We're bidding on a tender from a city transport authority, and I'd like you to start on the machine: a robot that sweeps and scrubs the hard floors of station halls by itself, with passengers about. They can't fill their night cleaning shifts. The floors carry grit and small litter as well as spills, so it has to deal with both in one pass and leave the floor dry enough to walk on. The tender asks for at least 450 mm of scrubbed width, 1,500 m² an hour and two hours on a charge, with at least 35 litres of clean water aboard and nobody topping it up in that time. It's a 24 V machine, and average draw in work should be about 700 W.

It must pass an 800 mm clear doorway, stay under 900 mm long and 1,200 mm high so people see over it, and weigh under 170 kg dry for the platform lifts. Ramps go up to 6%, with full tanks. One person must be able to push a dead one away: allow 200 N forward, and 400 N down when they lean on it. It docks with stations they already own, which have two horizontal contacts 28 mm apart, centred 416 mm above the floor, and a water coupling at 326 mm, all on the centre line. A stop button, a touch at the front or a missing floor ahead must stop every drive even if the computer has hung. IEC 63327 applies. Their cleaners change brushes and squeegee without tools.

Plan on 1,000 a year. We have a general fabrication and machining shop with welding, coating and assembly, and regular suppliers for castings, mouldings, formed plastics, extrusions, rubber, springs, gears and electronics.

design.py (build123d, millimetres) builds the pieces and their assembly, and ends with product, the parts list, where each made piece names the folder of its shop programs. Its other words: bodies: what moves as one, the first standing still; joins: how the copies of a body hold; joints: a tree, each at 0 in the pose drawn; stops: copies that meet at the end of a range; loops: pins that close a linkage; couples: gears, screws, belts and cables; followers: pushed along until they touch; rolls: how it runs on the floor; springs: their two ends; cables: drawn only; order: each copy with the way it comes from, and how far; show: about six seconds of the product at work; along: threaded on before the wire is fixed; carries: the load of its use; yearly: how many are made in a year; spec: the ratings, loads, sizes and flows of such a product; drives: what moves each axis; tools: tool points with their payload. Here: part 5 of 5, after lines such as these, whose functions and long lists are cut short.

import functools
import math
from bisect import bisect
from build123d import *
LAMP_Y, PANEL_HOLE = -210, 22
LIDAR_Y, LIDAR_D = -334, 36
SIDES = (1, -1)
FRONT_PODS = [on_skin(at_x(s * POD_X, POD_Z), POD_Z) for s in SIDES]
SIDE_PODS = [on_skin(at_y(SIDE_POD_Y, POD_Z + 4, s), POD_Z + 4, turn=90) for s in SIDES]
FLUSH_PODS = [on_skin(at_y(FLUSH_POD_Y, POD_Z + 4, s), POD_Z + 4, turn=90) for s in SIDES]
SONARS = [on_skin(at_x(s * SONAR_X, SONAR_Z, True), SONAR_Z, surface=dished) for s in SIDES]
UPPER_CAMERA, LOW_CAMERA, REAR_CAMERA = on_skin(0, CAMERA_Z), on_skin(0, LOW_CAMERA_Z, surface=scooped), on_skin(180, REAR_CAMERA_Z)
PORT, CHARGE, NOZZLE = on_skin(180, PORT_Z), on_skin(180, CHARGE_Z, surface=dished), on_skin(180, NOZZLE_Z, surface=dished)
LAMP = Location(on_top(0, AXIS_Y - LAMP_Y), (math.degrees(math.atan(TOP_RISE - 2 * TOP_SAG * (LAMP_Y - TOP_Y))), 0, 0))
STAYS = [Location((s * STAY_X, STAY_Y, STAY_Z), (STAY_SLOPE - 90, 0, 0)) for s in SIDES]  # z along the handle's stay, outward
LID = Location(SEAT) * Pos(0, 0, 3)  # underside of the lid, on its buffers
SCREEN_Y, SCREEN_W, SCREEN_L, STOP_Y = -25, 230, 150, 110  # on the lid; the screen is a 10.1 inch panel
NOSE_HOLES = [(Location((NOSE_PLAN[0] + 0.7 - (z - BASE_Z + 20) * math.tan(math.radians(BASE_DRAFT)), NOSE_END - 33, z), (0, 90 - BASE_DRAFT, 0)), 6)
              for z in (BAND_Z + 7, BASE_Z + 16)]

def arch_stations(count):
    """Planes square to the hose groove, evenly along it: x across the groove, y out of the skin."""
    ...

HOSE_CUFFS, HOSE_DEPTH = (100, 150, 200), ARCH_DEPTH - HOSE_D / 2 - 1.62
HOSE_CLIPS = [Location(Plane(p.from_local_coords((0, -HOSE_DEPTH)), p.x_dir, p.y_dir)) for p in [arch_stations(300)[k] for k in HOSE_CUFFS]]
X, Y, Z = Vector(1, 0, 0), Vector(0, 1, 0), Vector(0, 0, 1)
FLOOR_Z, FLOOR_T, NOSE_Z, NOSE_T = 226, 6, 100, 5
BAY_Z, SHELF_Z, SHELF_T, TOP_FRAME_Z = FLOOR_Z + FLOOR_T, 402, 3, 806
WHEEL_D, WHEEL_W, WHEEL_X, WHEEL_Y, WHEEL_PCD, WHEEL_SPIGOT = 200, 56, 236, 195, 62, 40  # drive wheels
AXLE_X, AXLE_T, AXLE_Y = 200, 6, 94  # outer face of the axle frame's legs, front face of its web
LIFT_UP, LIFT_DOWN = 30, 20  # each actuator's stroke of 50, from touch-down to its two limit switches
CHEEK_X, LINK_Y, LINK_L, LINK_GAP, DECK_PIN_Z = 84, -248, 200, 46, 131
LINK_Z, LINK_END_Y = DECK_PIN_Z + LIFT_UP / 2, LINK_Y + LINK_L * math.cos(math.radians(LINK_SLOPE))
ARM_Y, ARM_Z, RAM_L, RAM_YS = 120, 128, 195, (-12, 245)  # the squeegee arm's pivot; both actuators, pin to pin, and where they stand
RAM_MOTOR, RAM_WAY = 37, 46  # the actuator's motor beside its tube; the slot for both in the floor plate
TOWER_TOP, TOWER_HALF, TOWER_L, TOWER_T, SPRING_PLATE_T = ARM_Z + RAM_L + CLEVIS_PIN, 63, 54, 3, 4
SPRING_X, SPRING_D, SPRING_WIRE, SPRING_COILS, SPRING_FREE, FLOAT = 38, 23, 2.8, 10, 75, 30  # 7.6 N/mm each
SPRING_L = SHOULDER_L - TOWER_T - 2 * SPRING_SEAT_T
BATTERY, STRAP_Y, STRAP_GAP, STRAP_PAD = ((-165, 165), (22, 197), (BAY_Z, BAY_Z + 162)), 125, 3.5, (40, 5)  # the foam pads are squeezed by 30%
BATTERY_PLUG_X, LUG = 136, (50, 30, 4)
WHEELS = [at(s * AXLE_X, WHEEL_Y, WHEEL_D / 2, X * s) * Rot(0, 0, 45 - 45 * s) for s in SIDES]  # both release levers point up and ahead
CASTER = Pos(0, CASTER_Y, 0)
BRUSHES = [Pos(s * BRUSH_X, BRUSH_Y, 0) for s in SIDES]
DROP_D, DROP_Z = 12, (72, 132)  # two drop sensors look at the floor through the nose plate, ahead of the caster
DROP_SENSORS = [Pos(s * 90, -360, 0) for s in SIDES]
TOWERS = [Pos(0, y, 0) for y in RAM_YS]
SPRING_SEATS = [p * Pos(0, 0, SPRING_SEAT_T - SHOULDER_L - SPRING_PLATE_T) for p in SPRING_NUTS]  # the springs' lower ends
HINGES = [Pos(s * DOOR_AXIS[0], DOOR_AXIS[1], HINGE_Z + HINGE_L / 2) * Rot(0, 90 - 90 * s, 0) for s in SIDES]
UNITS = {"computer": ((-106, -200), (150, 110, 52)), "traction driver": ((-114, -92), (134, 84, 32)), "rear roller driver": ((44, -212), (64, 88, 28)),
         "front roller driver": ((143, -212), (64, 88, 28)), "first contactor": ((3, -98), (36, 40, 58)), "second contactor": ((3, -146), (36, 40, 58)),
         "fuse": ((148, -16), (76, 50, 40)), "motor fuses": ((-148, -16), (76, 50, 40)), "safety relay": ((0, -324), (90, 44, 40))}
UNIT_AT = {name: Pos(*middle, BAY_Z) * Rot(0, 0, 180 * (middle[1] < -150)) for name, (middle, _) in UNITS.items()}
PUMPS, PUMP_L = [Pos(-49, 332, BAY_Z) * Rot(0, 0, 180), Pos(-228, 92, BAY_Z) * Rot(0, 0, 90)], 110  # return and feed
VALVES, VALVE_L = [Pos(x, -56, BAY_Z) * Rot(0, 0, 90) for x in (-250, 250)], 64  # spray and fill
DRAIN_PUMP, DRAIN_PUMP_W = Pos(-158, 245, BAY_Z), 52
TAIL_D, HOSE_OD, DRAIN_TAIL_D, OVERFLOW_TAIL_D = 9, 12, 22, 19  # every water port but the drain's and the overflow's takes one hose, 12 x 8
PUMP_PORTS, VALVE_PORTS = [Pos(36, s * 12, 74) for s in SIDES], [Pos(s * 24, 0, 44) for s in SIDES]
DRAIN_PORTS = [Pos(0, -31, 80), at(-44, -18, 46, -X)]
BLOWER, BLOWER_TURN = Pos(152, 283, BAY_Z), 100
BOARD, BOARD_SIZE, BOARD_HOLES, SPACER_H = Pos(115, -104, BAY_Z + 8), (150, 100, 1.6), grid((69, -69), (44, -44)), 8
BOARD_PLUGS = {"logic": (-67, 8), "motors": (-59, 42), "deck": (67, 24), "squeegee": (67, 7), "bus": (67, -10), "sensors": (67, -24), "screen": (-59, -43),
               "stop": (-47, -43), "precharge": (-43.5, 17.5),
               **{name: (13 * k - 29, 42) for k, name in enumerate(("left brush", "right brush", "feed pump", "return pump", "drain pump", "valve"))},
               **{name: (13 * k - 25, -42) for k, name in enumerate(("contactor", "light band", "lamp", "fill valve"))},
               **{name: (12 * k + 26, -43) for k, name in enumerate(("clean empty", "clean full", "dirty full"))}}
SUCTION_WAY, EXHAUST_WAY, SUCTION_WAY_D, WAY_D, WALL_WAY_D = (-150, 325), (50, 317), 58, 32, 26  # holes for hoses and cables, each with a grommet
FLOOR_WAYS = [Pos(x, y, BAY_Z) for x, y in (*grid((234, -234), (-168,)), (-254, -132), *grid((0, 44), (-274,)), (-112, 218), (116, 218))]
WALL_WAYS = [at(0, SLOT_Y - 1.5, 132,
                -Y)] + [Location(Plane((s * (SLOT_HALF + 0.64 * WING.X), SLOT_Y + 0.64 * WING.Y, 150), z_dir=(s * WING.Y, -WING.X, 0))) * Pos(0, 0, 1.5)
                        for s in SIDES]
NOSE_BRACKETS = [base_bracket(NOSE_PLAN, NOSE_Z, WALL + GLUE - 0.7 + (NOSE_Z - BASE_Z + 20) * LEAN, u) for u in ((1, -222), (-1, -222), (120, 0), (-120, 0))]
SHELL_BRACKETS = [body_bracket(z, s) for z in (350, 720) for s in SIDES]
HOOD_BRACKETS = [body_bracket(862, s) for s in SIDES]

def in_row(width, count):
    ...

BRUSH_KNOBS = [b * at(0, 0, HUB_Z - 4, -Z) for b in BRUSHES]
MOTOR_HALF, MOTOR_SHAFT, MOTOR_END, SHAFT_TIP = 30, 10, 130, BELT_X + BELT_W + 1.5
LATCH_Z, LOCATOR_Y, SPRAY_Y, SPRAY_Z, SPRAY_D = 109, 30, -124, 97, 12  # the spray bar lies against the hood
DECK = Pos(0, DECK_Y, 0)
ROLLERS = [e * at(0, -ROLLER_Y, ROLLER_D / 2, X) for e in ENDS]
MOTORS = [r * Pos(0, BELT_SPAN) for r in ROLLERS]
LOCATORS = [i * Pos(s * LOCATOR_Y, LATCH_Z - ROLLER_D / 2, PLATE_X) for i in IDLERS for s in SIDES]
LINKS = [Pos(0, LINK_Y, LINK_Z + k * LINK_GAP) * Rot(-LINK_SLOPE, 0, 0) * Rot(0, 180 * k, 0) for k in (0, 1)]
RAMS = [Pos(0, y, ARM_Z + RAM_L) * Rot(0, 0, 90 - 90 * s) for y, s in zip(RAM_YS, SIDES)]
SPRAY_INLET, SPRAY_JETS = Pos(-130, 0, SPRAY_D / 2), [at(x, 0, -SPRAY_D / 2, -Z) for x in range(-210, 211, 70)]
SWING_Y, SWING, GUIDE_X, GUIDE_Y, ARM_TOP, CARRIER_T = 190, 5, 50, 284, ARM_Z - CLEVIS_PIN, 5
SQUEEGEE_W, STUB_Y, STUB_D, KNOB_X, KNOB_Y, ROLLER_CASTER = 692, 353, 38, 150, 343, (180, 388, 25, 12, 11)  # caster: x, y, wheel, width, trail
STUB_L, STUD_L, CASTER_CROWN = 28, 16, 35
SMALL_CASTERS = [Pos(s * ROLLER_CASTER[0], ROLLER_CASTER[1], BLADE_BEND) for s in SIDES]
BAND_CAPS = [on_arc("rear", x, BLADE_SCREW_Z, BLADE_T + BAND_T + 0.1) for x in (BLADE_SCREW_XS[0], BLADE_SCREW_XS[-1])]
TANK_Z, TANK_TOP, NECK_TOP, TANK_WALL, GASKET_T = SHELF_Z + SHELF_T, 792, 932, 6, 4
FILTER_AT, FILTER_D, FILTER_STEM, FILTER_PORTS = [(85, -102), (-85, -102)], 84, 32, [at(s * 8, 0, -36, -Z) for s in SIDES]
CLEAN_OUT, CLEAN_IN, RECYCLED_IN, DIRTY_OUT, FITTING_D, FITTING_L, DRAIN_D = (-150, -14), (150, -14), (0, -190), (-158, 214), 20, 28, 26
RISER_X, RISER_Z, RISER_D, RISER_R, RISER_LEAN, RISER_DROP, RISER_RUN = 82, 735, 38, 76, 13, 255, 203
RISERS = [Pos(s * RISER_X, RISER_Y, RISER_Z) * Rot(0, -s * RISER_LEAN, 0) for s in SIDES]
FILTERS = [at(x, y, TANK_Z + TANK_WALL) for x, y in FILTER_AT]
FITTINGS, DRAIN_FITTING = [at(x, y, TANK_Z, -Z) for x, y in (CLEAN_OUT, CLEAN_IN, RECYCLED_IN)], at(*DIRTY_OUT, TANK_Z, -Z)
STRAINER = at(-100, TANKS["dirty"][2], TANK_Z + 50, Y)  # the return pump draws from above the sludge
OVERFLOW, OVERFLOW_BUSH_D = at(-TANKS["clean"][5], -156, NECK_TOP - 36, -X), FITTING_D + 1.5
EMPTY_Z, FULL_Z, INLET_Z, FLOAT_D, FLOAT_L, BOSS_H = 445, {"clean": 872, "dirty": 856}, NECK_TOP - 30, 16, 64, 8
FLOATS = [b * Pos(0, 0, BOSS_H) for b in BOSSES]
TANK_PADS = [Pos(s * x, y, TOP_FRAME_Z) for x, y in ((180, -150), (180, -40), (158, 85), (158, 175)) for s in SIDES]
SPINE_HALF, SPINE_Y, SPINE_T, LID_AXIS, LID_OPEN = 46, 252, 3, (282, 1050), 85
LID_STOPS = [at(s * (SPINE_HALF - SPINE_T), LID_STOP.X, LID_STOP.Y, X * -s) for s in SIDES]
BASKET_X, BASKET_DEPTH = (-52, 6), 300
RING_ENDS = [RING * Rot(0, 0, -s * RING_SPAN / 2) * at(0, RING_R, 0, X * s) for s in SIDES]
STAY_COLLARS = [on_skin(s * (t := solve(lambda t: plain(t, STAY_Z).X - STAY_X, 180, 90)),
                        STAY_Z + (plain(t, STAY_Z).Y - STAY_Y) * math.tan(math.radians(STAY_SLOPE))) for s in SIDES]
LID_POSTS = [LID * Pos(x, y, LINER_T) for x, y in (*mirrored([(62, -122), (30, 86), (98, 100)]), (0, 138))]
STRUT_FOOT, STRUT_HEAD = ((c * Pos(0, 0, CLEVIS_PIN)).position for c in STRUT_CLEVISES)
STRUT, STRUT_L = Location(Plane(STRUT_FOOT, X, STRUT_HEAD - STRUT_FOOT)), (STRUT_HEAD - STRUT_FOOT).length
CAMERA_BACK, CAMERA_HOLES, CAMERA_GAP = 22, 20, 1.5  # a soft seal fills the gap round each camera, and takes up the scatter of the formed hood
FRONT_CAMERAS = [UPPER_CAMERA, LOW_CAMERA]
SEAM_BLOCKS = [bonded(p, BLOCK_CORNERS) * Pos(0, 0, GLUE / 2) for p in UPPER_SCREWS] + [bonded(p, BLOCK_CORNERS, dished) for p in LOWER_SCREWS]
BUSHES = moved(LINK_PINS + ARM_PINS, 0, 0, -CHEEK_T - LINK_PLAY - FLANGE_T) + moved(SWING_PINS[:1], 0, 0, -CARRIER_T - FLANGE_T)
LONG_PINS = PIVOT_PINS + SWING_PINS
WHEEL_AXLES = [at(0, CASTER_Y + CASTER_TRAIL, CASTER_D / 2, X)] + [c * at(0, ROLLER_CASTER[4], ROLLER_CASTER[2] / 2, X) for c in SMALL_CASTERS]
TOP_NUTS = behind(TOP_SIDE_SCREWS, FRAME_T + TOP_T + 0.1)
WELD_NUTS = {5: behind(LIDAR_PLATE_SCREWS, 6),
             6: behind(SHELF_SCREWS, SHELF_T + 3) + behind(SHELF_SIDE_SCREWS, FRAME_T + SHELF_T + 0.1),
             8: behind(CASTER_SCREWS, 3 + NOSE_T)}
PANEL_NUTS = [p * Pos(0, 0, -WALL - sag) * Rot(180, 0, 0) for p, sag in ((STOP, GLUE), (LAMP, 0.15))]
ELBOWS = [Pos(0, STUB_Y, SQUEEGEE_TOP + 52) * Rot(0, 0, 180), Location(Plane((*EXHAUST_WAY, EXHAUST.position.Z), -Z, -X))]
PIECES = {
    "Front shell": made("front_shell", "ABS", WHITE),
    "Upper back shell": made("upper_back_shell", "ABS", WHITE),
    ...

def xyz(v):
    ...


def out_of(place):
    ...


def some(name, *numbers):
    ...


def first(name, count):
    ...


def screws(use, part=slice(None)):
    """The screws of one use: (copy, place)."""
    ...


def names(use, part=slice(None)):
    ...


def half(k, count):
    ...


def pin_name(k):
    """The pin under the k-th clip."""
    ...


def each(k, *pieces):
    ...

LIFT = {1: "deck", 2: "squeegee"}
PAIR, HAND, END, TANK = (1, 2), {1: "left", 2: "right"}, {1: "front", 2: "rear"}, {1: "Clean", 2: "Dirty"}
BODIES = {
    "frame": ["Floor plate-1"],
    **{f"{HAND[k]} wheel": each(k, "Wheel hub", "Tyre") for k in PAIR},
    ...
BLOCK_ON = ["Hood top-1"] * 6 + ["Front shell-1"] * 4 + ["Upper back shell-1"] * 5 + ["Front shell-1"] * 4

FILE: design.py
JOINS = [[a, b, kind] for kind, pairs in {
    "weld": [("Floor plate-1", each(1, "Slot wall", "Axle frame", "Left side frame", "Right side frame") + first("Lift cheek", 2) + first("Arm cheek", 2)
              + first("Catch post", 2) + some("Shelf leg", 3, 4) + first("Stop lug", 4) + first("Tail bracket", 4)),
             ("Slot wall-1", first("Weld nut M5", 4)), ("Nose plate-1", first("Weld nut M8", 4)),
             ("Shelf-1", some("Weld nut M6", range(3, 7)) + some("Stop lug", range(5, 9))),
             *((f"Shelf leg-{k}", [f"Weld nut M6-{k}"]) for k in PAIR), *((gusset, ["Nose plate-1", "Bumper beam-1"]) for gusset in first("Gusset", 4)),
             ("Nose plate-1", ["Slot wall-1", *first("Lift cheek", 2)]), ("Axle frame-1", first("Arm cheek", 2)),
             ("Spine-1", each(1, "Shelf", "Seat bracket", "Riser bracket") + first("Port bracket", 2)),
             ("Clean tank-1", first("Tank fitting", 3) + some("Float boss", 1, 3)),
             ("Dirty tank-1", ["Drain fitting-1", "Suction strainer-1", "Float boss-2"]), *((f"Door-{k}", some("Door rib", 2 * k - 1, 2 * k)) for k in PAIR),
             ("Top frame-1", ["Clevis-5", *first("Handle plate", 2)]),
             ("Deck hood-1", ["Clevis-3", *first("Deck side plate", 2), *first("Deck cheek", 2)]),
             ("Spray bar-1", each(1, "Spray nipple", "Deck side plate", "Deck hood")), ("Debris bin-1", first("Bin end", 2)),
             ("Squeegee arm-1", ["Clevis-4"]), ("Squeegee plate-1", each(1, "Rear lip", "Front lip", "Suction stub") + first("Squeegee stud", 2)),
             ("Handle-1", each(1, "Left handle stay", "Right handle stay")), ("Lid hinge-1", ["Clevis-6"]),
             *((f"{a}-{k}", [f"{b}-{k}"]) for a, b in (("Spring plate", "Clevis"), ("End plate", "Idler pin"), ("Door", "Moving hinge leaf")) for k in PAIR)],
    "glue": [("Charging block-1", first("Charging bar", 2)),  # one bought unit, whose bars are moulded in
             ("Nose cover-1", ["Light band-1", "Bumper edge-1", *first("Nose bracket", 4)]),
             ("Front shell-1", first("Cover bracket", 4) + first("Ultrasonic pod", 4)),
             ("Hood face-1", ["Hood top-1", *some("Cover bracket", 5, 6), "Camera bezel-1", "Camera seal-1"]), ("Camera seal-2", ["Depth camera-3"]),
             *((hood, each(1, "Left hood strip", "Right hood strip")) for hood in each(1, "Hood face", "Hood top")),
             ("Hood top-1", each(1, "Left stay grommet", "Right stay grommet") + first("Buffer", 2) + ["Keeper-3"]),
             ("Upper back shell-1", ["Hose channel-1", "Camera seal-2", "Charging socket-1", *first("Flat ultrasonic pod", 2)]),
             ("Lower back shell-1", ["Charging block-1", *first("Rear sonar", 2)]),
             ("Hose channel-1", first("Hose clip", 3)), ("Top frame-1", first("Tank pad", len(TANK_PADS))), ("Battery strap-1", first("Strap pad", 2)),
             ("Lid-1", each(1, "Screen", "Stop plate", "Lid pull") + first("Lid post", len(LID_POSTS))), ("Lid liner-1", ["Lid catch-1"]),
             *((cover, [f"Seam block-{k}"]) for k, cover in enumerate(BLOCK_ON, 1)),
             *((f"Door-{k}", each(k, "Door skirt", "Keeper")) for k in PAIR), *((f"{w} tank cover-1", [f"{w} tank gasket-1"]) for w in ("Clean", "Dirty"))],
    "press": [("Lift link-1", some("Bush", 1, 2, 5, 6)), ("Lift link-2", some("Bush", 3, 4, 7, 8)), ("Squeegee arm-1", some("Bush", 9, 10, 11)),
              ("Handle-1", first("Handle plug", 2)),
              ("Dirty tank-1", first("Pipe grommet", 2)), ("Clean tank-1", ["Overflow-1"]), ("Suction stub-1", ["Elbow-1"]), ("Blower-1", ["Elbow-2"]),
              ("Riser-1", ["Pipe grommet-1", "Shut-off-1"]), ("Riser-2", ["Pipe grommet-2", "Swan neck-1"]),
              ("Clean tank-1", first("Insert", 2)),  # melted in
              *((f"Brush hub-{k}", some("Locating pin", range(3 * k + 2, 3 * k + 5))) for k in PAIR),
              *((f"Deck side plate-{k}", some("Locating pin", 2 * k - 1, 2 * k)) for k in PAIR),
              *((f"Bearing housing-{k}", some("Bearing outer ring", 3 * k - 2, 3 * k - 1)) for k in PAIR),
              *((f"Drive shaft-{k}", [f"Drive pin-{k}", *some("Bearing inner ring", 3 * k - 2, 3 * k - 1)]) for k in PAIR),
              *((f"Roller core-{k}", some("Bearing outer ring", 3 * k)) for k in PAIR)],
    "snap": [*((pin_name(k), [f"Clip-{k}"]) for k in range(1, len(LONG_PINS) + 1)), *((f"Lid pin-{k}", [f"Small clip-{k}"]) for k in PAIR)],
    "clamp": [("Drain hose-1", first("Hose clip", 3)), ("Shut-off-1", ["Pipe clamp-1"]), ("Swan neck-1", ["Pipe clamp-2"]),
              *((f"{a}-{k}", [f"{b}-{k}"]) for a, b in (("Riser", "Riser clip"), ("Deck side plate", "Skid")) for k in PAIR)],
    "rests": [("Dirty tank-1", ["Strainer basket-1", "Dirty tank gasket-1"])]}.items() for a, others in pairs for b in others]


def joint(name, on, moves, place, axis, kind="hinge", **words):
    return {"name": name, "type": kind, "on": on, "moves": moves, "at": xyz(place), "axis": xyz(axis), **words}


DOOR_OPEN = 85
# Both lifts are drawn at touch-down, and both run over their actuator's whole stroke. Run on past touch-down, they bend bristles and blades, and then
# raise their spring plates against 30 N of preload and 15 N/mm. The controller sets that rise by the potentiometer:
#   squeegee: 4 mm give 95 N on the blades. With empty tanks the drive wheels keep 720 N, and 630 N at the heaviest setting
# From the daily setting the deck still gives 26 mm on a crest and follows 4 mm into a hollow
JOINTS = [
    *(joint(f"{HAND[k]} wheel", "frame", f"{HAND[k]} wheel", WHEELS[k - 1] * Pos(0, 0, WHEEL_X - AXLE_X), X) for k in PAIR),
    joint("caster swivel", "frame", "caster fork", CASTER * Pos(0, 0, NOSE_Z - 14), Z), joint("caster wheel", "caster fork", "caster wheel", WHEEL_AXLES[0], X),
    *(joint(f"{HAND[k]} side brush", "frame", f"{HAND[k]} side brush", BRUSHES[k - 1] * Pos(0, 0, NOSE_Z + 12), -Z * SIDES[k - 1]) for k in PAIR),
    joint("lower link", "frame", "lower link", LINKS[0], X), joint("upper link", "frame", "upper link", LINKS[1], X),
    joint("deck pin", "lower link", "deck", (0, LINK_END_Y, DECK_PIN_Z), X),
    *(joint(f"{LIFT[k]} float", "frame", f"{LIFT[k]} spring plate", TOWERS[k - 1] * Pos(0, 0, TOWER_TOP + 2), Z, "slide", range=[0, FLOAT]) for k in PAIR),
    joint("deck actuator", "deck spring plate", "deck actuator", RAMS[0], X),
    joint("deck lift", "deck actuator", "deck rod", RAMS[0] * Pos(0, 0, -120), Z, "slide", range=[-LIFT_DOWN, LIFT_UP]),
    *(joint(f"{END[k]} roller", "deck", f"{END[k]} roller", ROLLERS[k - 1], out_of(ROLLERS[k - 1])) for k in PAIR),
    *(joint(f"{END[k]} rotor", "deck", f"{END[k]} rotor", MOTORS[k - 1] * Pos(0, 0, 245), out_of(MOTORS[k - 1])) for k in PAIR),
    joint("squeegee arm", "frame", "squeegee arm", (0, ARM_Y, ARM_Z), X), joint("squeegee actuator", "squeegee spring plate", "squeegee actuator", RAMS[1], X),
    joint("squeegee lift", "squeegee actuator", "squeegee rod", RAMS[1] * Pos(0, 0, -120), Z, "slide", range=[-LIFT_DOWN, LIFT_UP]),
    # the drive wheels stand just ahead of the blades and leave no more swing
    joint("squeegee swing", "squeegee arm", "squeegee", (0, SWING_Y, ARM_TOP - 2), Z, range=[-SWING, SWING]),
    *(joint(f"{HAND[k]} small swivel", "squeegee", f"{HAND[k]} small fork", SMALL_CASTERS[k - 1] * Pos(0, 0, CASTER_CROWN - 1.5), Z) for k in PAIR),
    *(joint(f"{HAND[k]} small wheel", f"{HAND[k]} small fork", f"{HAND[k]} small wheel", WHEEL_AXLES[k], X) for k in PAIR),
    # the gas spring holds the lid up by its gas, which is not drawn, and the magnet holds it shut
    joint("lid", "frame", "lid", (0, *LID_AXIS), -X, range=[0, LID_OPEN], holds_by=["Strut case-1", "Strut rod-1"]),
    joint("strut foot", "frame", "strut rod", STRUT, X), joint("strut", "strut rod", "strut case", STRUT * Pos(0, 0, 31), out_of(STRUT), "slide"),
    # a magnet holds each door on its stop
    *(joint(f"{HAND[k]} door", "frame", f"{HAND[k]} door", HINGES[k - 1], -Z * SIDES[k - 1], range=[0, DOOR_OPEN]) for k in PAIR)]
LOOPS = [{"between": pair, "at": xyz(point), "axis": [1, 0, 0]} for pair, point in (
    (["upper link", "deck"], (0, LINK_END_Y, DECK_PIN_Z + LINK_GAP)), (["deck rod", "deck"], (0, RAM_YS[0], ARM_Z)),
    (["squeegee rod", "squeegee arm"], (0, RAM_YS[1], ARM_Z)), (["strut case", "lid"], STRUT_HEAD))]
STOPS = [{"joint": name, "at": value, "between": pair} for name, value, pair in (
    ("lid", 0, ["Lid liner-1", "Buffer-1"]), ("lid", LID_OPEN, ["Lid hinge-1", names("lid stop")[0]]),
    *((f"{LIFT[k]} float", value, pair) for k in PAIR
      for value, pair in ((0, each(k, "Spring plate", "Tower")), (FLOAT, each(2 * k, "Stop sleeve", "Spring washer")))),
      *(("squeegee swing", s * SWING, ["Swing pin-2", "Squeegee arm-1"]) for s in SIDES),
    *((f"{HAND[k]} door", 0, each(k, "Keeper", "Door catch")) for k in PAIR))]
DRIVES = [
    *({"joint": f"{HAND[k]} wheel", "by": each(k, "Wheel stator", "Wheel hub"), "rated": 18, "peak": 40, "speed": 570, "brake": True} for k in PAIR),
    *({"joint": f"{HAND[k]} side brush", "by": each(k, "Side brush motor", "Side brush shaft"), "rated": 1.5, "peak": 3, "speed": 780} for k in PAIR),
    *({"joint": f"{END[k]} roller", "by": each(k, "Roller motor", "Roller rotor"), "rated": 3.6, "peak": 5, "speed": 6000} for k in PAIR),
    # the actuators have no brake of their own: their screws lock themselves
    *({"joint": name, "by": each(k, "Actuator case", "Actuator rod"), "rated": 1000, "peak": 1200, "speed": 10, "brake": True}
      for k, name in enumerate(("deck lift", "squeegee lift"), 1))]


def cable(d, *corners, on="frame", count=0, bend=3.1, finish="black rubber"):
    """Straight from corner to corner, and round each at this many diameters; the first count corners move with the body on."""
    p = [Vector(xyz(c)) for c in corners]
    ways = [(b - a).normalized() for a, b in zip(p, p[1:])]
    through = [(0, p[0], ways[0])]
    for k in range(1, len(p) - 1):
        cut = bend * d * math.tan(math.radians(ways[k - 1].get_angle(ways[k])) / 2)
        through += [(k, p[k] - ways[k - 1] * cut, ways[k - 1]), (k, p[k] + ways[k] * cut, ways[k])]
    through.append((len(p) - 1, p[-1], ways[-1]))
    kept = [a for a, b in zip(through, [None, *through]) if not b or (a[1] - b[1]).length > 1]
    return {"d": d, "finish": finish, "through": [[on if k < count else "frame", xyz(point), xyz(way)] for k, point, way in kept]}


def hose(*corners, **words):
    return cable(HOSE_OD, *corners, finish="#c9d4dc plastic", **words)


def ribbed(d, *corners, **words):
    """Ribbed hose bends tighter than a cable."""
    return cable(d, *corners, bend=1.25, finish="dark grey rubber", **words)


def plug(name):
    return BOARD * Pos(*BOARD_PLUGS[name], BOARD_SIZE[2])


def socket(k):
    w, l, _ = UNITS["computer"][1]
    return UNIT_AT["computer"] * Pos(in_row(w, 6)[k], l / 2 - 5, 12)


def terminal(unit, k, count=3):
    w, l, h = UNITS[unit][1]
    return UNIT_AT[unit] * Pos(in_row(w, count)[k], l / 2 - 11, h - 5)


def top_of(unit, x, y):
    return UNIT_AT[unit] * Pos(x, y, UNITS[unit][1][2])


def from_lid(start, x):
    """Through the liner, then in a bow behind the dirty tank's cover that lets the lid open."""
    return [LID * Pos(*start), LID * Pos(x, 172, start[2]), LID * Pos(x, 172, abs(x) - 98), (2.3 * x, 140 + abs(x), 895 + abs(x))]


BATTERY_PLUG, NIPPLE = Pos(BATTERY_PLUG_X, BATTERY[1][0] - 16, BAY_Z + 108), DECK * Pos(0, SPRAY_Y, SPRAY_Z) * SPRAY_INLET
RISER_ENDS, DRAIN = [[r * Pos(0, 0, -RISER_DROP - v) for v in (0, 45)] for r in RISERS], arch_stations(300)[-5].from_local_coords((0, -HOSE_DEPTH))
STOP_LEAD = [from_lid((s * 10.5, STOP_Y, 15), s * 65) for s in SIDES]
SCREEN_LEAD = [from_lid((s * 71, SCREEN_Y + SCREEN_L / 2, 21), s * 71) for s in SIDES]
# Rails. Plugs, lugs and ties are left out, simplified. The leads of the main and charging circuits are single cores; every other cable
# holds all cores of its circuit. The leads of deck and lifts run loose, with 20 mm of slack
#   24 V battery, 60 Ah: single cores of 16 mm2 (d 8) out and back, main fuse 80 A. All drives at their rating take 64 A; the drivers' limits keep the sum under 80 A
#   Charging at 40 A from the docking contacts or the socket: single cores of 10 mm2 (d 7), fuse 50 A, to the battery's charging pole. Its protection board keeps
#     that pole dead until a charger is found, and the key switch turns the battery on
#   24 V computer, 2 x 0.75 mm2 (d 5), 5 A: lidar on Ethernet, three cameras and the touch screen on USB
#   24 V controller board, 2 x 1.5 mm2 (d 7), 10 A: safety relay, contactor coils, precharge, light band, lamp, filling valve; through the second poles of both
#     contactors, side brushes and three pumps (each on a resettable fuse), spray valve and both actuators (7 A in all)
#   24 V drives, behind both contactors and the motor fuses, all commanded over CAN:
#     traction driver 2 x 6 mm2 (d 12), 40 A; wheel motors 3 x 2.5 mm2 with brake and encoder cores (d 12)
#     each roller driver 2 x 4 mm2 (d 10), 25 A; roller motors 3 x 2.5 mm2 with Hall cores (d 11)
#     blower 2 x 2.5 mm2 (d 8), 20 A
#   12 V from the board, 2 A: screen and eight ultrasonic sensors.  3.3 V on the board, 1 A: controller, potentiometers, three level switches on an input each
#   Both contacts of the stop button and the bumper edge go to the safety relay, which feeds both contactors' coils and, through the board,
#     the drives' precharge, and watches the mirror contacts. Either
#     contactor cuts every drive and lets the brakes fall, whatever the controller does
#   24 V from the safety relay: both drop sensors (d 4), on an input each; the relay opens when one of them loses the floor
CABLES = [
    # supply
    cable(8, BATTERY_PLUG * Pos(-11, 0, 0), (125, 2, 335), top_of("fuse", -26, -12)),  # battery to main fuse
    cable(8, BATTERY_PLUG * Pos(11, 7, -8), top_of("fuse", 8, 17)),  # battery to negative bar
    cable(7, BATTERY_PLUG * Pos(-8, 7, -8), top_of("fuse", -16, 17)),  # charge fuse to battery
    cable(8, UNIT_AT["fuse"] * Pos(-28, -25, 32), (114, -46, 265), UNIT_AT["first contactor"] * Pos(18, 10, 50)),  # main fuse to first contactor
    cable(8, UNIT_AT["first contactor"] * Pos(0, -20, 50), UNIT_AT["second contactor"] * Pos(0, 20, 50)),  # link to second contactor
    cable(8, UNIT_AT["second contactor"] * Pos(-18, 10, 50), (-80, -52, 271), UNIT_AT["motor fuses"] * Pos(38, -16, 32)),  # second contactor to motor fuses
    cable(8, top_of("fuse", -32, 4), (111, -17, 278), (-1, -80, 297), (-113, -15, 279), top_of("motor fuses", 30, 8)),  # between the negative bars
    cable(12, top_of("motor fuses", -28, 14), (-172, -40, 301), terminal("traction driver", 0, 5)),  # motor fuses to traction driver
    cable(10, top_of("motor fuses", 24, -12), (-107, -63, 303), (22, -240, 280), terminal("rear roller driver", 2)),  # to rear roller driver
    cable(10, top_of("motor fuses", 6, -12), (-110, -73, 316), (118, -242, 279), terminal("front roller driver", 2)),  # to front roller driver
    cable(8, UNIT_AT["motor fuses"] * Pos(-38, 14, 24), (-192, 7, 257), (-185, 236, 298), (-1, 310, 297), (44, 290, 286), BLOWER * Pos(-48, 0, 40)),  # to blower
    cable(5, top_of("motor fuses", 10, 14), (-135, -10, 279), (-41, -62, 270), (70, -85, 256), plug("precharge")),  # precharge of the drives' rail
    cable(7, UNIT_AT["first contactor"] * Pos(18, 15, 38), (56, -65, 262), plug("motors")),  # the board's motor rail, out and back
    cable(7, UNIT_AT["first contactor"] * Pos(8, -20, 36), UNIT_AT["second contactor"] * Pos(8, 20, 36)),  # on through the second contactor
    cable(7, UNIT_AT["fuse"] * Pos(-8, -25, 34), (125, -53, 266), (51, -96, 262), plug("logic")),  # fuse block to board
    cable(5, top_of("fuse", 12, -18), (154, -42, 291), (-43, -290, 252), socket(0)),  # fuse block to computer
    cable(7, CHARGE * Pos(24, 0, -20), (100, 266, 384), (221, 240, 402), (229, 19, 415), (205, -13, 278),
          UNIT_AT["fuse"] * Pos(38, -14, 30)),  # docking contacts to charge fuse
    cable(7, CHARGE * Pos(-24, 0, -20), (54, 343, 424), (198, 231, 465), (261, 17, 413), (191, -1, 268),
          UNIT_AT["fuse"] * Pos(38, 14, 30)),  # docking contacts to negative bar
    cable(7, PORT * Pos(20, 0, -30), (-20, 297, 927), CHARGE * Pos(24, 7, -12)),  # charging socket to the docking contacts
    cable(7, PORT * Pos(-20, 0, -30), (20, 297, 927), CHARGE * Pos(-24, 7, -12)),  # its return
    cable(4, PORT * Pos(0, 0, -30), (10, 293, 923), (48, 296, 874), (200, 235, 675), (212, 16, 402), BATTERY_PLUG * Pos(18, 7, 0)),  # key switch to battery
    # motors and valves
    cable(11, MOTORS[0] * Pos(0, 10, MOTOR_END), (116, -138, 159), (87, -209, 214), (-4, -304, 195), (135, -253, 312), terminal("front roller driver", 1),
          on="deck", count=2),  # front roller motor
    cable(11, MOTORS[1] * Pos(0, 10, MOTOR_END), (-84, 26, 178), (-3, -285, 220), (43, -258, 386), terminal("rear roller driver", 0), on="deck",
          count=2),  # rear roller motor
    cable(12, WHEELS[0] * Pos(0, 0, -7), (181, 197, 106), (110, 214, 240), (-47, 206, 281), (-187, 248, 303), (-174, 23, 308), (-94, -55, 304),
          terminal("traction driver", 3, 5)),  # left wheel motor
    cable(12, WHEELS[1] * Pos(0, 0, -7), (-181, 197, 106), (-116, 220, 227), (-127, 251, 305), (-182, 230, 318), (-188, 12, 321), (-143, -58, 278),
          terminal("traction driver", 1, 5)),  # right wheel motor
    cable(6, RAMS[0] * Pos(17.5, -RAM_MOTOR, -70), (94, -56, 281), (180, -80, 255), plug("deck"), on="deck actuator", count=2),  # deck actuator
    cable(6, RAMS[1] * Pos(17.5, -RAM_MOTOR, -70), (-30, 291, 262), (2, 317, 294), (81, 270, 359), (224, 249, 405), (266, 18, 406), (198, -66, 290),
          (182, -96, 249), plug("squeegee"), on="squeegee actuator", count=2),  # squeegee actuator
    cable(5, BRUSHES[0] * Pos(0, 20, 160), (269, -180, 183), (207, -154, 259), (87, -64, 258), plug("left brush")),  # left side brush motor
    cable(5, BRUSHES[1] * Pos(0, 20, 160), (-276, -164, 187), (-247, -120, 256), (12, -101, 299), (97, -62, 259), plug("right brush")),  # right side brush motor
    cable(5, PUMPS[1] * Pos(-PUMP_L / 2, 0, 32), (-224, 29, 265), (-128, 9, 277), (-60, -45, 278), (-7, -73, 276), (95, -57, 260), (111, -61, 252),
          plug("feed pump")),  # feed pump
    cable(5, PUMPS[0] * Pos(-PUMP_L / 2, 0, 32), (42, 284, 281), (96, 261, 363), (251, 224, 404), (273, 14, 405), (240, -22, 366), (126, -62, 249),
          plug("return pump")),  # return pump
    cable(5, DRAIN_PUMP * Pos(0, 22, 60), (-165, 262, 308), (-197, 204, 302), (-169, 22, 289), (23, -95, 307), (138, -64, 255),
          plug("drain pump")),  # drain pump
    cable(4, VALVES[0] * Pos(0, 0, 58), (-246, -57, 299), (-15, -73, 287), (147, -65, 277), plug("valve")),  # spray valve
    cable(4, VALVES[1] * Pos(0, 0, 58), (245, -59, 301), (130, -145, 253), plug("fill valve")),  # filling valve
    # protective stop
    cable(4, *STOP_LEAD[0], (64, 232, 868), (190, 170, 810), (268, -112, 612), (201, -234, 505), (102, -308, 404), top_of("safety relay", -32, 0), on="lid",
          count=3),  # stop button, channel 1
    cable(4, *STOP_LEAD[1], (-64, 232, 868), (-192, 169, 808), (-274, -136, 563), (-154, -294, 396), (-34, -324, 276), top_of("safety relay", 32, 0),
          on="lid", count=3),  # stop button, channel 2
    cable(4, NOSE_HOLES[1][0], (302, -226, 60), (260, -229, 109), (188, -227, 152), (229, -161, 237), (150, -251, 283), (20, -324, 286),
          top_of("safety relay", -20, 0)),  # bumper edge
    cable(4, DROP_SENSORS[0] * Pos(0, 0, DROP_Z[1]), (90, -360, 148), (6, -308, 136), (2, -286, 133), (40, -280, 229), (36, -289, 282), (33, -308, 277),
          top_of("safety relay", -30, -12)),  # left drop sensor
    cable(4, DROP_SENSORS[1] * Pos(0, 0, DROP_Z[1]), (-90, -360, 148), (-5, -304, 136), (-4, -281, 131), (-11, -278, 212), (1, -287, 307), (-19, -302, 285),
          top_of("safety relay", 30, -12)),  # right drop sensor
    cable(5, top_of("safety relay", -6, 0), (4, -309, 300), (67, -149, 258), plug("stop")),  # safety relay to board, with the feed of first coil and precharge
    cable(5, top_of("safety relay", 10, 0), (-10, -318, 283),
          UNIT_AT["second contactor"] * Pos(-4, -20, 34)),  # second contactor's coil, and the loop of the mirror contacts
    cable(4, UNIT_AT["first contactor"] * Pos(-6, -20, 20), UNIT_AT["second contactor"] * Pos(-6, 20, 20)),  # between the mirror contacts
    cable(4, UNIT_AT["first contactor"] * Pos(18, -14, 34), (88, -146, 255), plug("contactor")),  # first contactor's coil
    # signals and lights
    cable(4, NOSE_HOLES[0][0], (298, -226, 160), (262, -187, 197), (222, -173, 236), (104, -149, 263), plug("light band")),  # light band
    cable(4, LAMP * Pos(PANEL_HOLE / 2, 0, -14), (90, -235, 977), (154, -298, 341), (116, -147, 250), plug("lamp")),  # status lamp
    cable(4, FLOATS[0] * Pos(0, 0, 12), (8, -317, 422), (68, -265, 321), (140, -149, 258), plug("clean empty")),  # clean tank empty
    cable(4, FLOATS[2] * Pos(0, 0, 12), (3, -240, 872), (20, -276, 770), (164, -303, 344), (154, -148, 251), plug("clean full")),  # clean tank full
    cable(4, FLOATS[1] * Pos(0, 0, 12), (60, 222, 856), (-20, 238, 850), (-100, 250, 822), (-143, 276, 757), (-199, 227, 648),
          (-224, 50, 408), (-147, -32, 324), (161, -144, 278), plug("dirty full")),  # dirty tank full
    cable(4, plug("bus"), (185, -116, 266), (165, -243, 267), terminal("front roller driver", 0)),  # CAN, board to front roller driver
    cable(4, top_of("front roller driver", 0, -20), (138, -192, 264), (49, -192, 264), top_of("rear roller driver", 0, -20)),  # CAN, to rear roller driver
    cable(4, terminal("rear roller driver", 1), (39, -245, 280), (-67, -264, 246), socket(1)),  # CAN, to computer
    cable(4, top_of("computer", 25, 30), (-129, -210, 297), (-115, -64, 275), terminal("traction driver", 2, 5)),  # CAN, to traction driver
    cable(4, terminal("traction driver", 4, 5), (-59, -61, 266), (-7, -72, 341), (42, -26, 354), BATTERY_PLUG * Pos(-18, 7, 0)),  # CAN, to battery
    cable(4, BATTERY_PLUG * Pos(0, 7, 8), (143, 8, 364), (218, 12, 402), (251, 193, 414), (207, 281, 275), BLOWER * Pos(48, 0, 40)),  # CAN, to blower
    cable(5, Pos(0, LIDAR_Y, 150), (0, -329, 140), (0, -288, 138), (4, -265, 235), (-91, -264, 244), socket(2)),  # lidar

    cable(4, UPPER_CAMERA * Pos(0, 0, -CAMERA_BACK), (-1, -239, 927), (-83, -308, 399), (-117, -259, 245), socket(3)),  # upper camera
    cable(4, LOW_CAMERA * Pos(0, 0, -CAMERA_BACK), (3, -231, 919), (-124, -320, 406), (-143, -259, 245), socket(4)),  # lower camera
    cable(4, REAR_CAMERA * Pos(0, 0, -CAMERA_BACK), (-2, 338, 705), (-237, 207, 478), (-189, -128, 268), (-184, -347, 256), socket(5)),  # rear camera
    cable(4, *SCREEN_LEAD[0], (72, 232, 868), (201, 209, 788), (240, -18, 334), (58, -147, 257), plug("screen"), on="lid", count=3),  # screen, supply
    cable(4, *SCREEN_LEAD[1], (-72, 232, 868), (-199, 179, 803), (-239, -9, 423), (-214, -76, 307), (-158, -196, 287), top_of("computer", 50, 0), on="lid",
          count=3),  # screen, video and touch
    cable(4, plug("sensors"), (183, -127, 251), (226, -77, 327), (260, -34, 498), FLUSH_PODS[0] * Pos(-4, 0, -16)),  # ultrasonic sensors, in a chain
    cable(4, FLUSH_PODS[0] * Pos(4, 0, -16), (260, -38, 509), (272, -112, 505), (253, -172, 501), SIDE_PODS[0] * Pos(-4, 0, -16)),
    cable(4, SIDE_PODS[0] * Pos(4, 0, -16), (251, -181, 508), (203, -239, 501), (122, -316, 496), FRONT_PODS[0] * Pos(0, -4, -16)),
    cable(4, FRONT_PODS[0] * Pos(0, 4, -16), (115, -317, 504), (-115, -318, 496), FRONT_PODS[1] * Pos(0, -4, -16)),
    cable(4, FRONT_PODS[1] * Pos(0, 4, -16), (-122, -314, 504), (-251, -181, 501), SIDE_PODS[1] * Pos(-4, 0, -16)),
    cable(4, SIDE_PODS[1] * Pos(4, 0, -16), (-252, -171, 508), (-272, -113, 506), (-260, -38, 502), FLUSH_PODS[1] * Pos(-4, 0, -16)),
    cable(4, FLUSH_PODS[1] * Pos(4, 0, -16), (-252, -21, 507), (-199, 223, 471), (-127, 316, 456), SONARS[1] * Pos(0, -4, -18)),
    cable(4, SONARS[1] * Pos(0, 4, -18), (-98, 360, 460), (98, 361, 452), SONARS[0] * Pos(0, -4, -18)),
    # water. Cuffs and clamps of all hoses are left out
    ribbed(28, DRAIN_FITTING * Pos(0, 0, FITTING_L), DRAIN_PUMP * DRAIN_PORTS[0]),  # dirty tank to drain pump
    ribbed(28, DRAIN_PUMP * DRAIN_PORTS[1], (-232, 224, 280), (-262, 43, 472), DRAIN),  # drain pump to drain hose
    ribbed(25, OVERFLOW * Pos(0, 0, FITTING_L), (-218, -156, 896), (-232, -164, 768), FLOOR_WAYS[1] * Pos(0, 0, -30)),  # overflow to the floor
    hose(NOZZLE * Pos(0, 0, -28), (1, 320, 326), (217, 231, 448), (251, -28, 397), VALVES[1] * VALVE_PORTS[0]),  # filling nozzle to its valve
    hose(VALVES[1] * VALVE_PORTS[1], (249, -79, 322), (151, -14, 346), FITTINGS[1] * Pos(0, 0, FITTING_L)),  # on to the clean tank
    hose(FITTINGS[0] * Pos(0, 0, FITTING_L), (-151, -13, 339), (-173, 24, 340), (-215, 127, 345), PUMPS[1] * PUMP_PORTS[1]),  # clean tank to feed pump
    hose(PUMPS[1] * PUMP_PORTS[0], (-240, 126, 357), (-250, -31, 304), VALVES[0] * VALVE_PORTS[0]),  # feed pump to spray valve
    hose(NIPPLE * Pos(0, 0, 22), (-130, -172, 166), (-344, -116, 221), (-152, -146, 282), (-205, -82, 320), (-249, -80, 301), VALVES[0] * VALVE_PORTS[1],
         on="deck", count=2),  # spray valve to spray bar
    hose(STRAINER * Pos(0, 0, FITTING_L), (-100, 301, 454), (-85, 344, 314), PUMPS[0] * PUMP_PORTS[1]),  # dirty tank to return pump
    hose(PUMPS[0] * PUMP_PORTS[0], (-86, 319, 344), (-182, 221, 341), (-174, 25, 325), (-93, -101, 341),
         FILTERS[1] * FILTER_PORTS[1]),  # return pump to the coarse filter
    hose(FILTERS[1] * FILTER_PORTS[0], (-76, -102, 337), (76, -102, 337), FILTERS[0] * FILTER_PORTS[1]),  # on to the fine filter
    hose(FILTERS[0] * FILTER_PORTS[0], (92, -103, 336), (1, -189, 341), FITTINGS[2] * Pos(0, 0, FITTING_L)),  # on to the clean tank
    # air
    ribbed(STUB_D, ELBOWS[1] * Pos(70, 0, 0), (*EXHAUST_WAY, 200)),  # blower to the open
    ribbed(STUB_D, ELBOWS[0] * Pos(70, 0, 0), (SUCTION_WAY[0], 333, 104), (*SUCTION_WAY, 330), RISER_ENDS[1][1], RISER_ENDS[1][0], on="squeegee",
           count=2),  # squeegee to dirty tank, a stretch hose
    ribbed(STUB_D, RISER_ENDS[0][0], RISER_ENDS[0][1], BLOWER * Pos(0, 0, 180), BLOWER * Pos(0, 0, 150)),  # dirty tank to blower
]


def put(copies, way=None, travel=40):
    return [{"put": copies if isinstance(copies, list) else [copies], **({"from": xyz(way), "travel": travel} if way is not None else {})}]


def led(copies, *moves):
    return [{"put": copies if isinstance(copies, list) else [copies], "path": [xyz(m) for m in moves]}]


def fitted(copies, places, travel=20, way=1):
    """Each along its own axis."""
    return [step for name, place in zip(copies, places) for step in put(name, out_of(place) * way, travel)]


def screwed(use, part=slice(None), travel=14):
    return fitted(*zip(*screws(use, part)), travel)


def group(name, *steps):
    return [{"group": name, "steps": [s for step in steps for s in step]}]


def pin_in(numbers, *moves):
    """The moves are those of the left side."""
    return [step for k in numbers for step in led(pin_name(k), out_of(LONG_PINS[k - 1]) * 15, *((m.X * (k % 2 * 2 - 1), m.Y, m.Z) for m in moves))
            + put(f"Clip-{k}", -Plane(LONG_PINS[k - 1]).x_dir, 12)]


def eye_in(k, *moves):
    return led(f"Eye pin-{k}", X * 37, *moves) + put(f"Clip-{len(LONG_PINS) + k}", -Y, 12)


def bushes(*numbers):
    return fitted(some("Bush", *numbers), [BUSHES[k - 1] for k in numbers], 6)


def blocks(*numbers):
    return fitted(some("Seam block", *numbers), [SEAM_BLOCKS[k - 1] for k in numbers], 20, -1)


def brackets(name, numbers, places):
    return fitted(some(name, *numbers), places, 20, -1)


def both(steps):
    return [step for k in PAIR for step in steps(k, X * SIDES[k - 1])]


ORDER = [
    # the chassis is welded
    *put("Floor plate-1"), *group("slot wall", put("Slot wall-1"), put(first("Weld nut M5", 4), Y, 130)), *put("@slot wall", -Z), *put("Axle frame-1", -Z),
    *put(first("Lift cheek", 2) + first("Arm cheek", 2) + first("Catch post", 2) + first("Tail bracket", 4), -Z, 130),
    *group("nose plate", put("Nose plate-1"), put(first("Weld nut M8", 4), Z), put(first("Gusset", 4), -Z), put("Bumper beam-1", -Z)), *put("@nose plate", -Z),
    *put(some("Shelf leg", 3, 4) + each(1, "Left side frame", "Right side frame") + first("Stop lug", 4), Z),
    *put(first("Hose grommet", 2) + first("Floor grommet", len(FLOOR_WAYS)), Z, 10), *fitted(first("Wall grommet", 3), WALL_WAYS, 8),
    # wheels, side brush drives and lidar
    *both(lambda k, out: led(each(k, "Wheel stator", "Wheel hub", "Tyre"), out * 8, Z * -200) + led(names("wheel", half(k, 4)), out * -40, Y * 200)),
    *put(each(1, "Caster plate", "Caster fork", "Caster wheel"), -Z), *screwed("caster"),
    *both(lambda k, out: led(each(k, "Side brush motor", "Side brush shaft"), Z * 34, Y * -130)), *screwed("gearmotor"),    *both(lambda k, out: group(f"brush hub {k}", put(f"Brush hub-{k}"), put(some("Locating pin", range(3 * k + 2, 3 * k + 5)), -Z, 12))
          + put(f"@brush hub {k}", -Z, 30)),
    *screwed("brush hub"),
    *put("Lidar plate-1", -Y, 120), *screwed("lidar plate"), *put("Lidar-1", -Y, 120), *screwed("lidar"),
    *both(lambda k, out: group(f"drop sensor {k}", put(f"Drop sensor-{k}"), put(f"Sensor nut-{k}", Z)) + led(f"@drop sensor {k}", Z * 40, Y * -60)),
    *put(some("Sensor nut", 3, 4), -Z, 60),
    # the deck is built on a bench, and pinned to its links
    *group("deck", put("Deck hood-1"), group("spray", put("Spray bar-1"), put("Spray nipple-1", Z)), put("@spray", -Z, 90), put("Deck side plate-1", X),
           put("Deck side plate-2", -X), put(["Clevis-3", *first("Deck cheek", 2)], Z),
           screwed("spray bar"), put(first("Skid", 2), -Z, 10), fitted(first("Locating pin", 4), LOCATORS),
           both(lambda k, out: group(f"{END[k]} spindle", put(f"Bearing housing-{k}"), put(each(3 * k - 2, "Bearing outer ring", "Bearing inner ring"), -out),
                                     put(f"Drive shaft-{k}", -out, 60),
                                     put(each(3 * k - 1, "Bearing outer ring", "Bearing inner ring"), out), put(f"Drive pin-{k}", Y))
                                             + put(f"@{END[k]} spindle", out, 60)),
           screwed("housing"), both(lambda k, out: led(each(k, "Roller motor", "Roller rotor"), out * -40, Z * 120)), screwed("motor"),
           both(lambda k, out: put(each(k, "Large pulley", "Small pulley"), out, 25)), screwed("large pulley"), screwed("small pulley"),
           [{"put": first("Belt", 2), "in_place": "wound"}],  # slipped over the flange while the motor is slack
           both(lambda k, out: put(f"Belt guard-{k}", out)), screwed("belt guard"),
           group("bin", put("Debris bin-1"), put("Bin end-1", X), put("Bin end-2", -X)), put("@bin", X, 530),
           both(lambda k, out: group(f"{END[k]} roller", put([f"Roller core-{k}", *some("Bristle row", range(8 * k - 7, 8 * k + 1))]),
                                     put(each(3 * k, "Bearing outer ring", "Bearing inner ring"), -out))
                + put(f"@{END[k]} roller", -out, 520)),
           both(lambda k, out: group(f"end plate {k}", put(f"End plate-{k}"), put(f"Idler pin-{k}", -out)) + put(f"@end plate {k}", out)
                + put(f"Latch screw-{k}", out, 14))),
    *group("lower link", put("Lift link-1"), bushes(1, 2, 5, 6)), *group("upper link", put("Lift link-2"), bushes(3, 4, 7, 8)),
    *led("@upper link", Y * 75, Z * -220), *led("@lower link", Y * 75 - Z * 7, Z * -220), *pin_in(range(1, 5), Y * 90, Z * -200), *put("@deck", -Z, 220),
    *pin_in(range(5, 9), Z * 16, X * 300),
    *group("squeegee arm", put("Squeegee arm-1"), put("Clevis-4", Z), bushes(9, 10, 11), put(first("Thrust washer", 2), -Z, 10),
           put("Squeegee carrier-1", -Z), put(some("Thrust washer", 3, 4, 5), Z, 10), pin_in((11, 12, 13))),
    *put("@squeegee arm", -Z, 120), *pin_in((9, 10), Z * -120),
    # the two lifts are built on a bench
    *both(lambda k, out: group(f"lift {k}", put(f"Tower-{k}"), group(f"spring plate {k}", put(f"Spring plate-{k}"), put(f"Clevis-{k}", -Z)),
                               put(f"@spring plate {k}", Z), put(each(k, "Actuator case", "Actuator rod"), -Z, 110), eye_in(k),
                               *(put(some(name, 2 * k - 1, 2 * k), -Z, 110) for name in ("Stop sleeve", "Load spring", "Spring washer", "Shoulder screw")),
                               put(some("Lock nut", 2 * k + 5, 2 * k + 6), Z, 15))
          + put(f"@lift {k}", Z, 130) + eye_in(k + 2, *((Z * 30, X * 300) if k == 1 else ()))),
    *screwed("tower"),
    # the lower bay
    *put(each(1, "Computer", "Traction driver", "Safety relay", "Fuse block", "Motor fuse block", "Drain pump")
         + [name for k in PAIR for name in each(k, "Contactor", "Roller driver", "Pump", "Water valve")] + first("Board spacer", 4), Z, 200),
    *screwed("unit"), *led("Blower-1", Z * 10, Y * 200), *screwed("blower"), *put("Elbow-2", -X, 20),
    *put("Controller board-1", Z), *screwed("board"), *put(first("Guard post", 4), Z, 10),
    *put("Drip guard-1", Z), *screwed("guard"),
    *group("battery", put("Battery-1"), group("strap", put("Battery strap-1"), put(first("Strap pad", 2), -Z)), put("@strap", Z, 170)),
    *put("@battery", X, 500), *screwed("strap"),
    # shelf, tanks and top frame
    *both(lambda k, out: group(f"leg {k}", put(f"Shelf leg-{k}"), put(f"Weld nut M6-{k}", -Z, 10)) + put(f"@leg {k}", Z)), *screwed("leg"),
    *group("shelf", put("Shelf-1"), fitted(some("Weld nut M6", range(3, 7)), WELD_NUTS[6][2:6], 10), put(["Spine-1", *some("Stop lug", range(5, 9))], Z),
           put("Seat bracket-1", -Y), put(["Riser bracket-1", *first("Port bracket", 2)], Y)),
    *put("@shelf", Z, 520), *screwed("shelf"),
    *group("dirty tank", put("Dirty tank-1"), put("Drain fitting-1", -Z), put(["Suction strainer-1", "Float boss-2", *first("Pipe grommet", 2)], Y, 100)),
    *led("@dirty tank", Z * 35, Y * -60, Z * 480),
    *group("clean tank", put("Clean tank-1"), put(first("Tank fitting", 3), -Z), put(some("Float boss", 1, 3), -Y),
           put("Float switch-1", -Y, 80), put(first("Insert", 2), Z, 10), put(first("Recycling filter", 2), Z, 570), put(first("Back nut", 2), -Z, 45)),
    *put("@clean tank", Z, 520),
    *group("top frame", put("Top frame-1"), put(["Clevis-5", *first("Handle plate", 2)], Z), put(first("Tank pad", len(TANK_PADS)), -Z)),
    *led("@top frame", Z * (NECK_TOP + 4 - TOP_FRAME_Z), Y * -60, Z * 200), *screwed("spine"), *screwed("top frame", travel=20),
    *fitted(some("Lock nut", range(11, 15)), TOP_NUTS, 12),
    *both(lambda k, out: group(f"standpipe {k}", put(each(1, "Shut-off", "Float ball") if k == 1 else "Swan neck-1"), put(f"Pipe clamp-{k}", Y))
          + led(f"@standpipe {k}", out * -14, Z * 230) + group(f"riser {k}", put(f"Riser-{k}"), put(f"Riser clip-{k}", -out_of(RISERS[k - 1]), 90))
          + put(f"@riser {k}", Y, 130)),
    *screwed("riser"), *put("Strainer basket-1", Z, BASKET_DEPTH + 5), *fitted(some("Float switch", 2, 3), FLOATS[1:], FLOAT_L + 6), *put("Overflow-1", -X, 12),
    *both(lambda k, out: group(f"tank cover {k}", put(f"{TANK[k]} tank cover-1"), put(f"{TANK[k]} tank gasket-1", -Z), put(f"Cover pull-{k}", Z),
                               put(some("Sealing washer", 2 * k - 1, 2 * k), -Z, 10), screwed("pull", half(k, 2)))),
    *put("@tank cover 1", Z, 30), *put(first("Cover knob", 2), Z, 20),
    # doors and base covers
    *both(lambda k, out: group(f"{HAND[k]} door", put(each(k, "Fixed hinge leaf", "Moving hinge leaf")), put(f"Door-{k}", out),
                               put(some("Door rib", 2 * k - 1, 2 * k), -out), put(each(k, "Door skirt", "Keeper"), -out))
          + put(f"Door catch-{k}", out) + screwed("catch", half(k, 2)) + put(f"@{HAND[k]} door", out)), *screwed("hinge"),
    *group("nose", put("Nose cover-1"), put(each(1, "Light band", "Bumper edge"), -Y, 220), brackets("Nose bracket", range(1, 5), NOSE_BRACKETS)),
    *put("@nose", -Y, 220), *screwed("nose"),
    *put("Tail cover-1", Y, 260), *screwed("tail"),
    *put(first("Side brush", 2), -Z, 60), *fitted(some("Cover knob", 3, 4), BRUSH_KNOBS),
    # the squeegee
    *group("squeegee", put("Squeegee plate-1"), put(each(1, "Rear lip", "Front lip"), -Z), put(["Suction stub-1", *first("Squeegee stud", 2)], Z),
           put("Rear blade-1", Y), put("Front blade-1", -Y), put("Rear band-1", Y), put("Front band-1", -Y),
           fitted(first("Band cap", 2), BAND_CAPS), screwed("blade"),
           both(lambda k, out: group(f"small caster {k}", put(each(k, "Small caster stem", "Small caster fork", "Small caster wheel")),
                                     put(f"Thin nut-{k}", Z, 20)) + put(f"@small caster {k}", -Z)), put(some("Lock nut", 5, 6), Z), put("Elbow-1", Z)),
    *led("@squeegee", Z * -0.5, Y * 150), *led(first("Squeegee knob", 2), Z * 14, Y * 150),
    # the lid's hinge, then the shells
    *group("lid hinge", put("Lid hinge-1"), put("Clevis-6", -Z), put(each(1, "Strut rod", "Strut case"), -Z), eye_in(6)), *put("@lid hinge", Z, 260),
    *eye_in(5), *both(lambda k, out: put(f"Lid pin-{k}", out, 12) + put(f"Small clip-{k}", Y, 8)), *screwed("lid stop"),
    *fitted(first("Lock nut M5", 2), LID_STOPS, 10, -1),
    *group("front shell", put("Front shell-1"), blocks(7, 8, 9, 10, 16, 17, 18, 19), brackets("Cover bracket", range(1, 5), SHELL_BRACKETS),
           fitted(first("Ultrasonic pod", 4), FRONT_PODS + SIDE_PODS)),
    *put("@front shell", -Y, 300), *screwed("shell", slice(4)),
    *group("hood", put("Hood top-1"), put("Hood face-1", -Y, 120), blocks(*range(1, 7)), brackets("Cover bracket", (5, 6), HOOD_BRACKETS),
           put("Left hood strip-1", -X, 10), put("Right hood strip-1", X, 10), fitted(["Camera bezel-1", "Camera seal-1"], FRONT_CAMERAS, 8),
           fitted(["Status lamp-1"], [LAMP], 24), fitted(["Panel nut-2"], PANEL_NUTS[1:]),
           led("Camera bracket-1", Z * -6 + Y * 10, Y * 60), screwed("front seat"), put(first("Lock nut M4", 2), -out_of(LID), 7),
           fitted(first("Depth camera", 2), FRONT_CAMERAS, 26), screwed("camera"), put([*first("Buffer", 2), "Keeper-3"], Z),
           fitted(each(1, "Left stay grommet", "Right stay grommet"), STAY_COLLARS)),
    *put("@hood", Z, 460), *both(lambda k, out: led(names("shell", half(k + 4, 1)), Y * 25, Z * -70, out * 150)), *screwed("rear seat"),
    *group("handle", put("Handle-1"), fitted(each(1, "Left handle stay", "Right handle stay"), STAYS, 30, -1), fitted(first("Handle plug", 2), RING_ENDS, 12)),
    *put("@handle", out_of(STAYS[0]), 260),
    *screwed("handle", travel=38), *both(lambda k, out: led(some("Lock nut", 2 * k - 1, 2 * k), out * 12, Z * -70, out * 150)),
    *led("@tank cover 2", Z * 52, Y * -143, Z * 120),
    *group("lid liner", put("Lid liner-1"), put("Lid catch-1", -Z), put(some("Wall grommet", 4, 5), out_of(LID), 8)), *put("@lid liner", Z), *screwed("lid"),
    *group("lid", put("Lid-1"), put(["Screen-1", *first("Lid post", len(LID_POSTS))], -out_of(LID)), put("Lid pull-1", out_of(LID)), put("Stop plate-1", Z),
           put("Stop button-1", out_of(LID)), put("Panel nut-1", -out_of(LID))), *put("@lid", out_of(LID), 50),
    # these come in through the open back; later they are reached from below, with the lid up
    *(step for name, p in screws("post") for step in led(name, out_of(p) * 40, X * (math.copysign(120, p.position.X) - p.position.X), Y * (220 - p.position.Y),
                                                         Z * -70, Y * 240)),
    *group("upper back", put("Upper back shell-1"), put("Hose channel-1", -Y, 480), blocks(*range(11, 16)),
           fitted(["Camera seal-2", "Depth camera-3", "Charging socket-1", *first("Flat ultrasonic pod", 2)], [REAR_CAMERA, REAR_CAMERA, PORT, *FLUSH_PODS], 34),
           # the drain hose is bent into its groove and pressed into the clips
           fitted(first("Hose clip", 3), HOSE_CLIPS, 40), [{"put": ["Drain hose-1"], "in_place": "wound"}]), *put("@upper back", Y, 500),
    *screwed("port"),
    *group("lower back", put("Lower back shell-1"), fitted([*first("Rear sonar", 2), "Filling nozzle-1"], [*SONARS, NOZZLE], 26),
           put(["Charging block-1", *first("Charging bar", 2)], out_of(CHARGE), 24), put("Nozzle nut-1", -out_of(NOZZLE), 22)),
    *put("@lower back", Y, 500), *screwed("seam"),
]

product = {
    "name": "Autonomous floor scrubbing and sweeping robot", "yearly": 1000, "pieces": PIECES, "bodies": BODIES, "joins": JOINS, "joints": JOINTS,
    "loops": LOOPS, "stops": STOPS, "drives": DRIVES,
    "couples": [{"follows": f"{END[k]} rotor", "drive": f"{END[k]} roller", "between": each(k, "Small pulley", "Large pulley"), "belt": f"Belt-{k}"}
                for k in PAIR],
    # the spring plates leave their towers only when the floor pushes back
    "followers": [{"joint": f"{LIFT[k]} float", "between": each(k, "Spring plate", "Tower"), "toward": -1} for k in PAIR],
    "rolls": {"along": [0, -1, 0], "wheels": [*([f"{HAND[k]} wheel", f"Tyre-{k}"] for k in PAIR), ["caster wheel", "Caster wheel-1"]]},
    "springs": [{"copy": f"Load spring-{k}", "from": [f"{LIFT[(k + 1) // 2]} spring plate", xyz(seat)], "to": ["frame", xyz(seat * Pos(0, 0, SPRING_L))]}
                for k, seat in enumerate(SPRING_SEATS, 1)],
    "cables": CABLES, "order": ORDER,
    "show": [{"move": {"deck lift": LIFT_UP, "squeegee lift": LIFT_UP}, "light": True, "seconds": 0.7},
             {"move": {"roll": 200}, "seconds": 0.6},
             {"move": {"deck lift": 0, "squeegee lift": 0}, "seconds": 0.7},
             {"move": {"roll": 800, "left side brush": 1440, "right side brush": 1440, "front roller": 3600, "rear roller": 3600, "squeegee swing": SWING / 2},
              "seconds": 2.4, "steady": True},
             {"move": {"lid": LID_OPEN, "left door": DOOR_OPEN, "right door": DOOR_OPEN, "squeegee swing": 0}, "seconds": 1.1},
             {"move": {"lid": 0, "left door": 0, "right door": 0}, "seconds": 0.8}],
    "tools": [{"on": "Shelf-1", "at": [0, 0, (TANK_Z + TANK_TOP) / 2], "payload_kg": 70}],  # both tanks full
    "carries": [{"on": ["Clean tank-1"], "newtons": 400}, {"on": ["Dirty tank-1"], "newtons": 300}],
    "spec": {"grams": 150000, "size": [800, 700, 1070], "volts": 24, "watts": 700, "run_hours": 2,
             "flows": [{"of": "water", "bar": 1, "in": xyz(NIPPLE * Pos(0, 0, 20)),
                        "out": xyz(DECK * Pos(0, SPRAY_Y, SPRAY_Z) * SPRAY_JETS[3] * Pos(0, 0, -1)), "bore": 1}],
             "loads": [{"on": "Handle-1", "newtons": 200, "way": [0, -1, 0]}, {"on": "Handle-1", "newtons": 400, "way": [0, 0, -1]}]}}
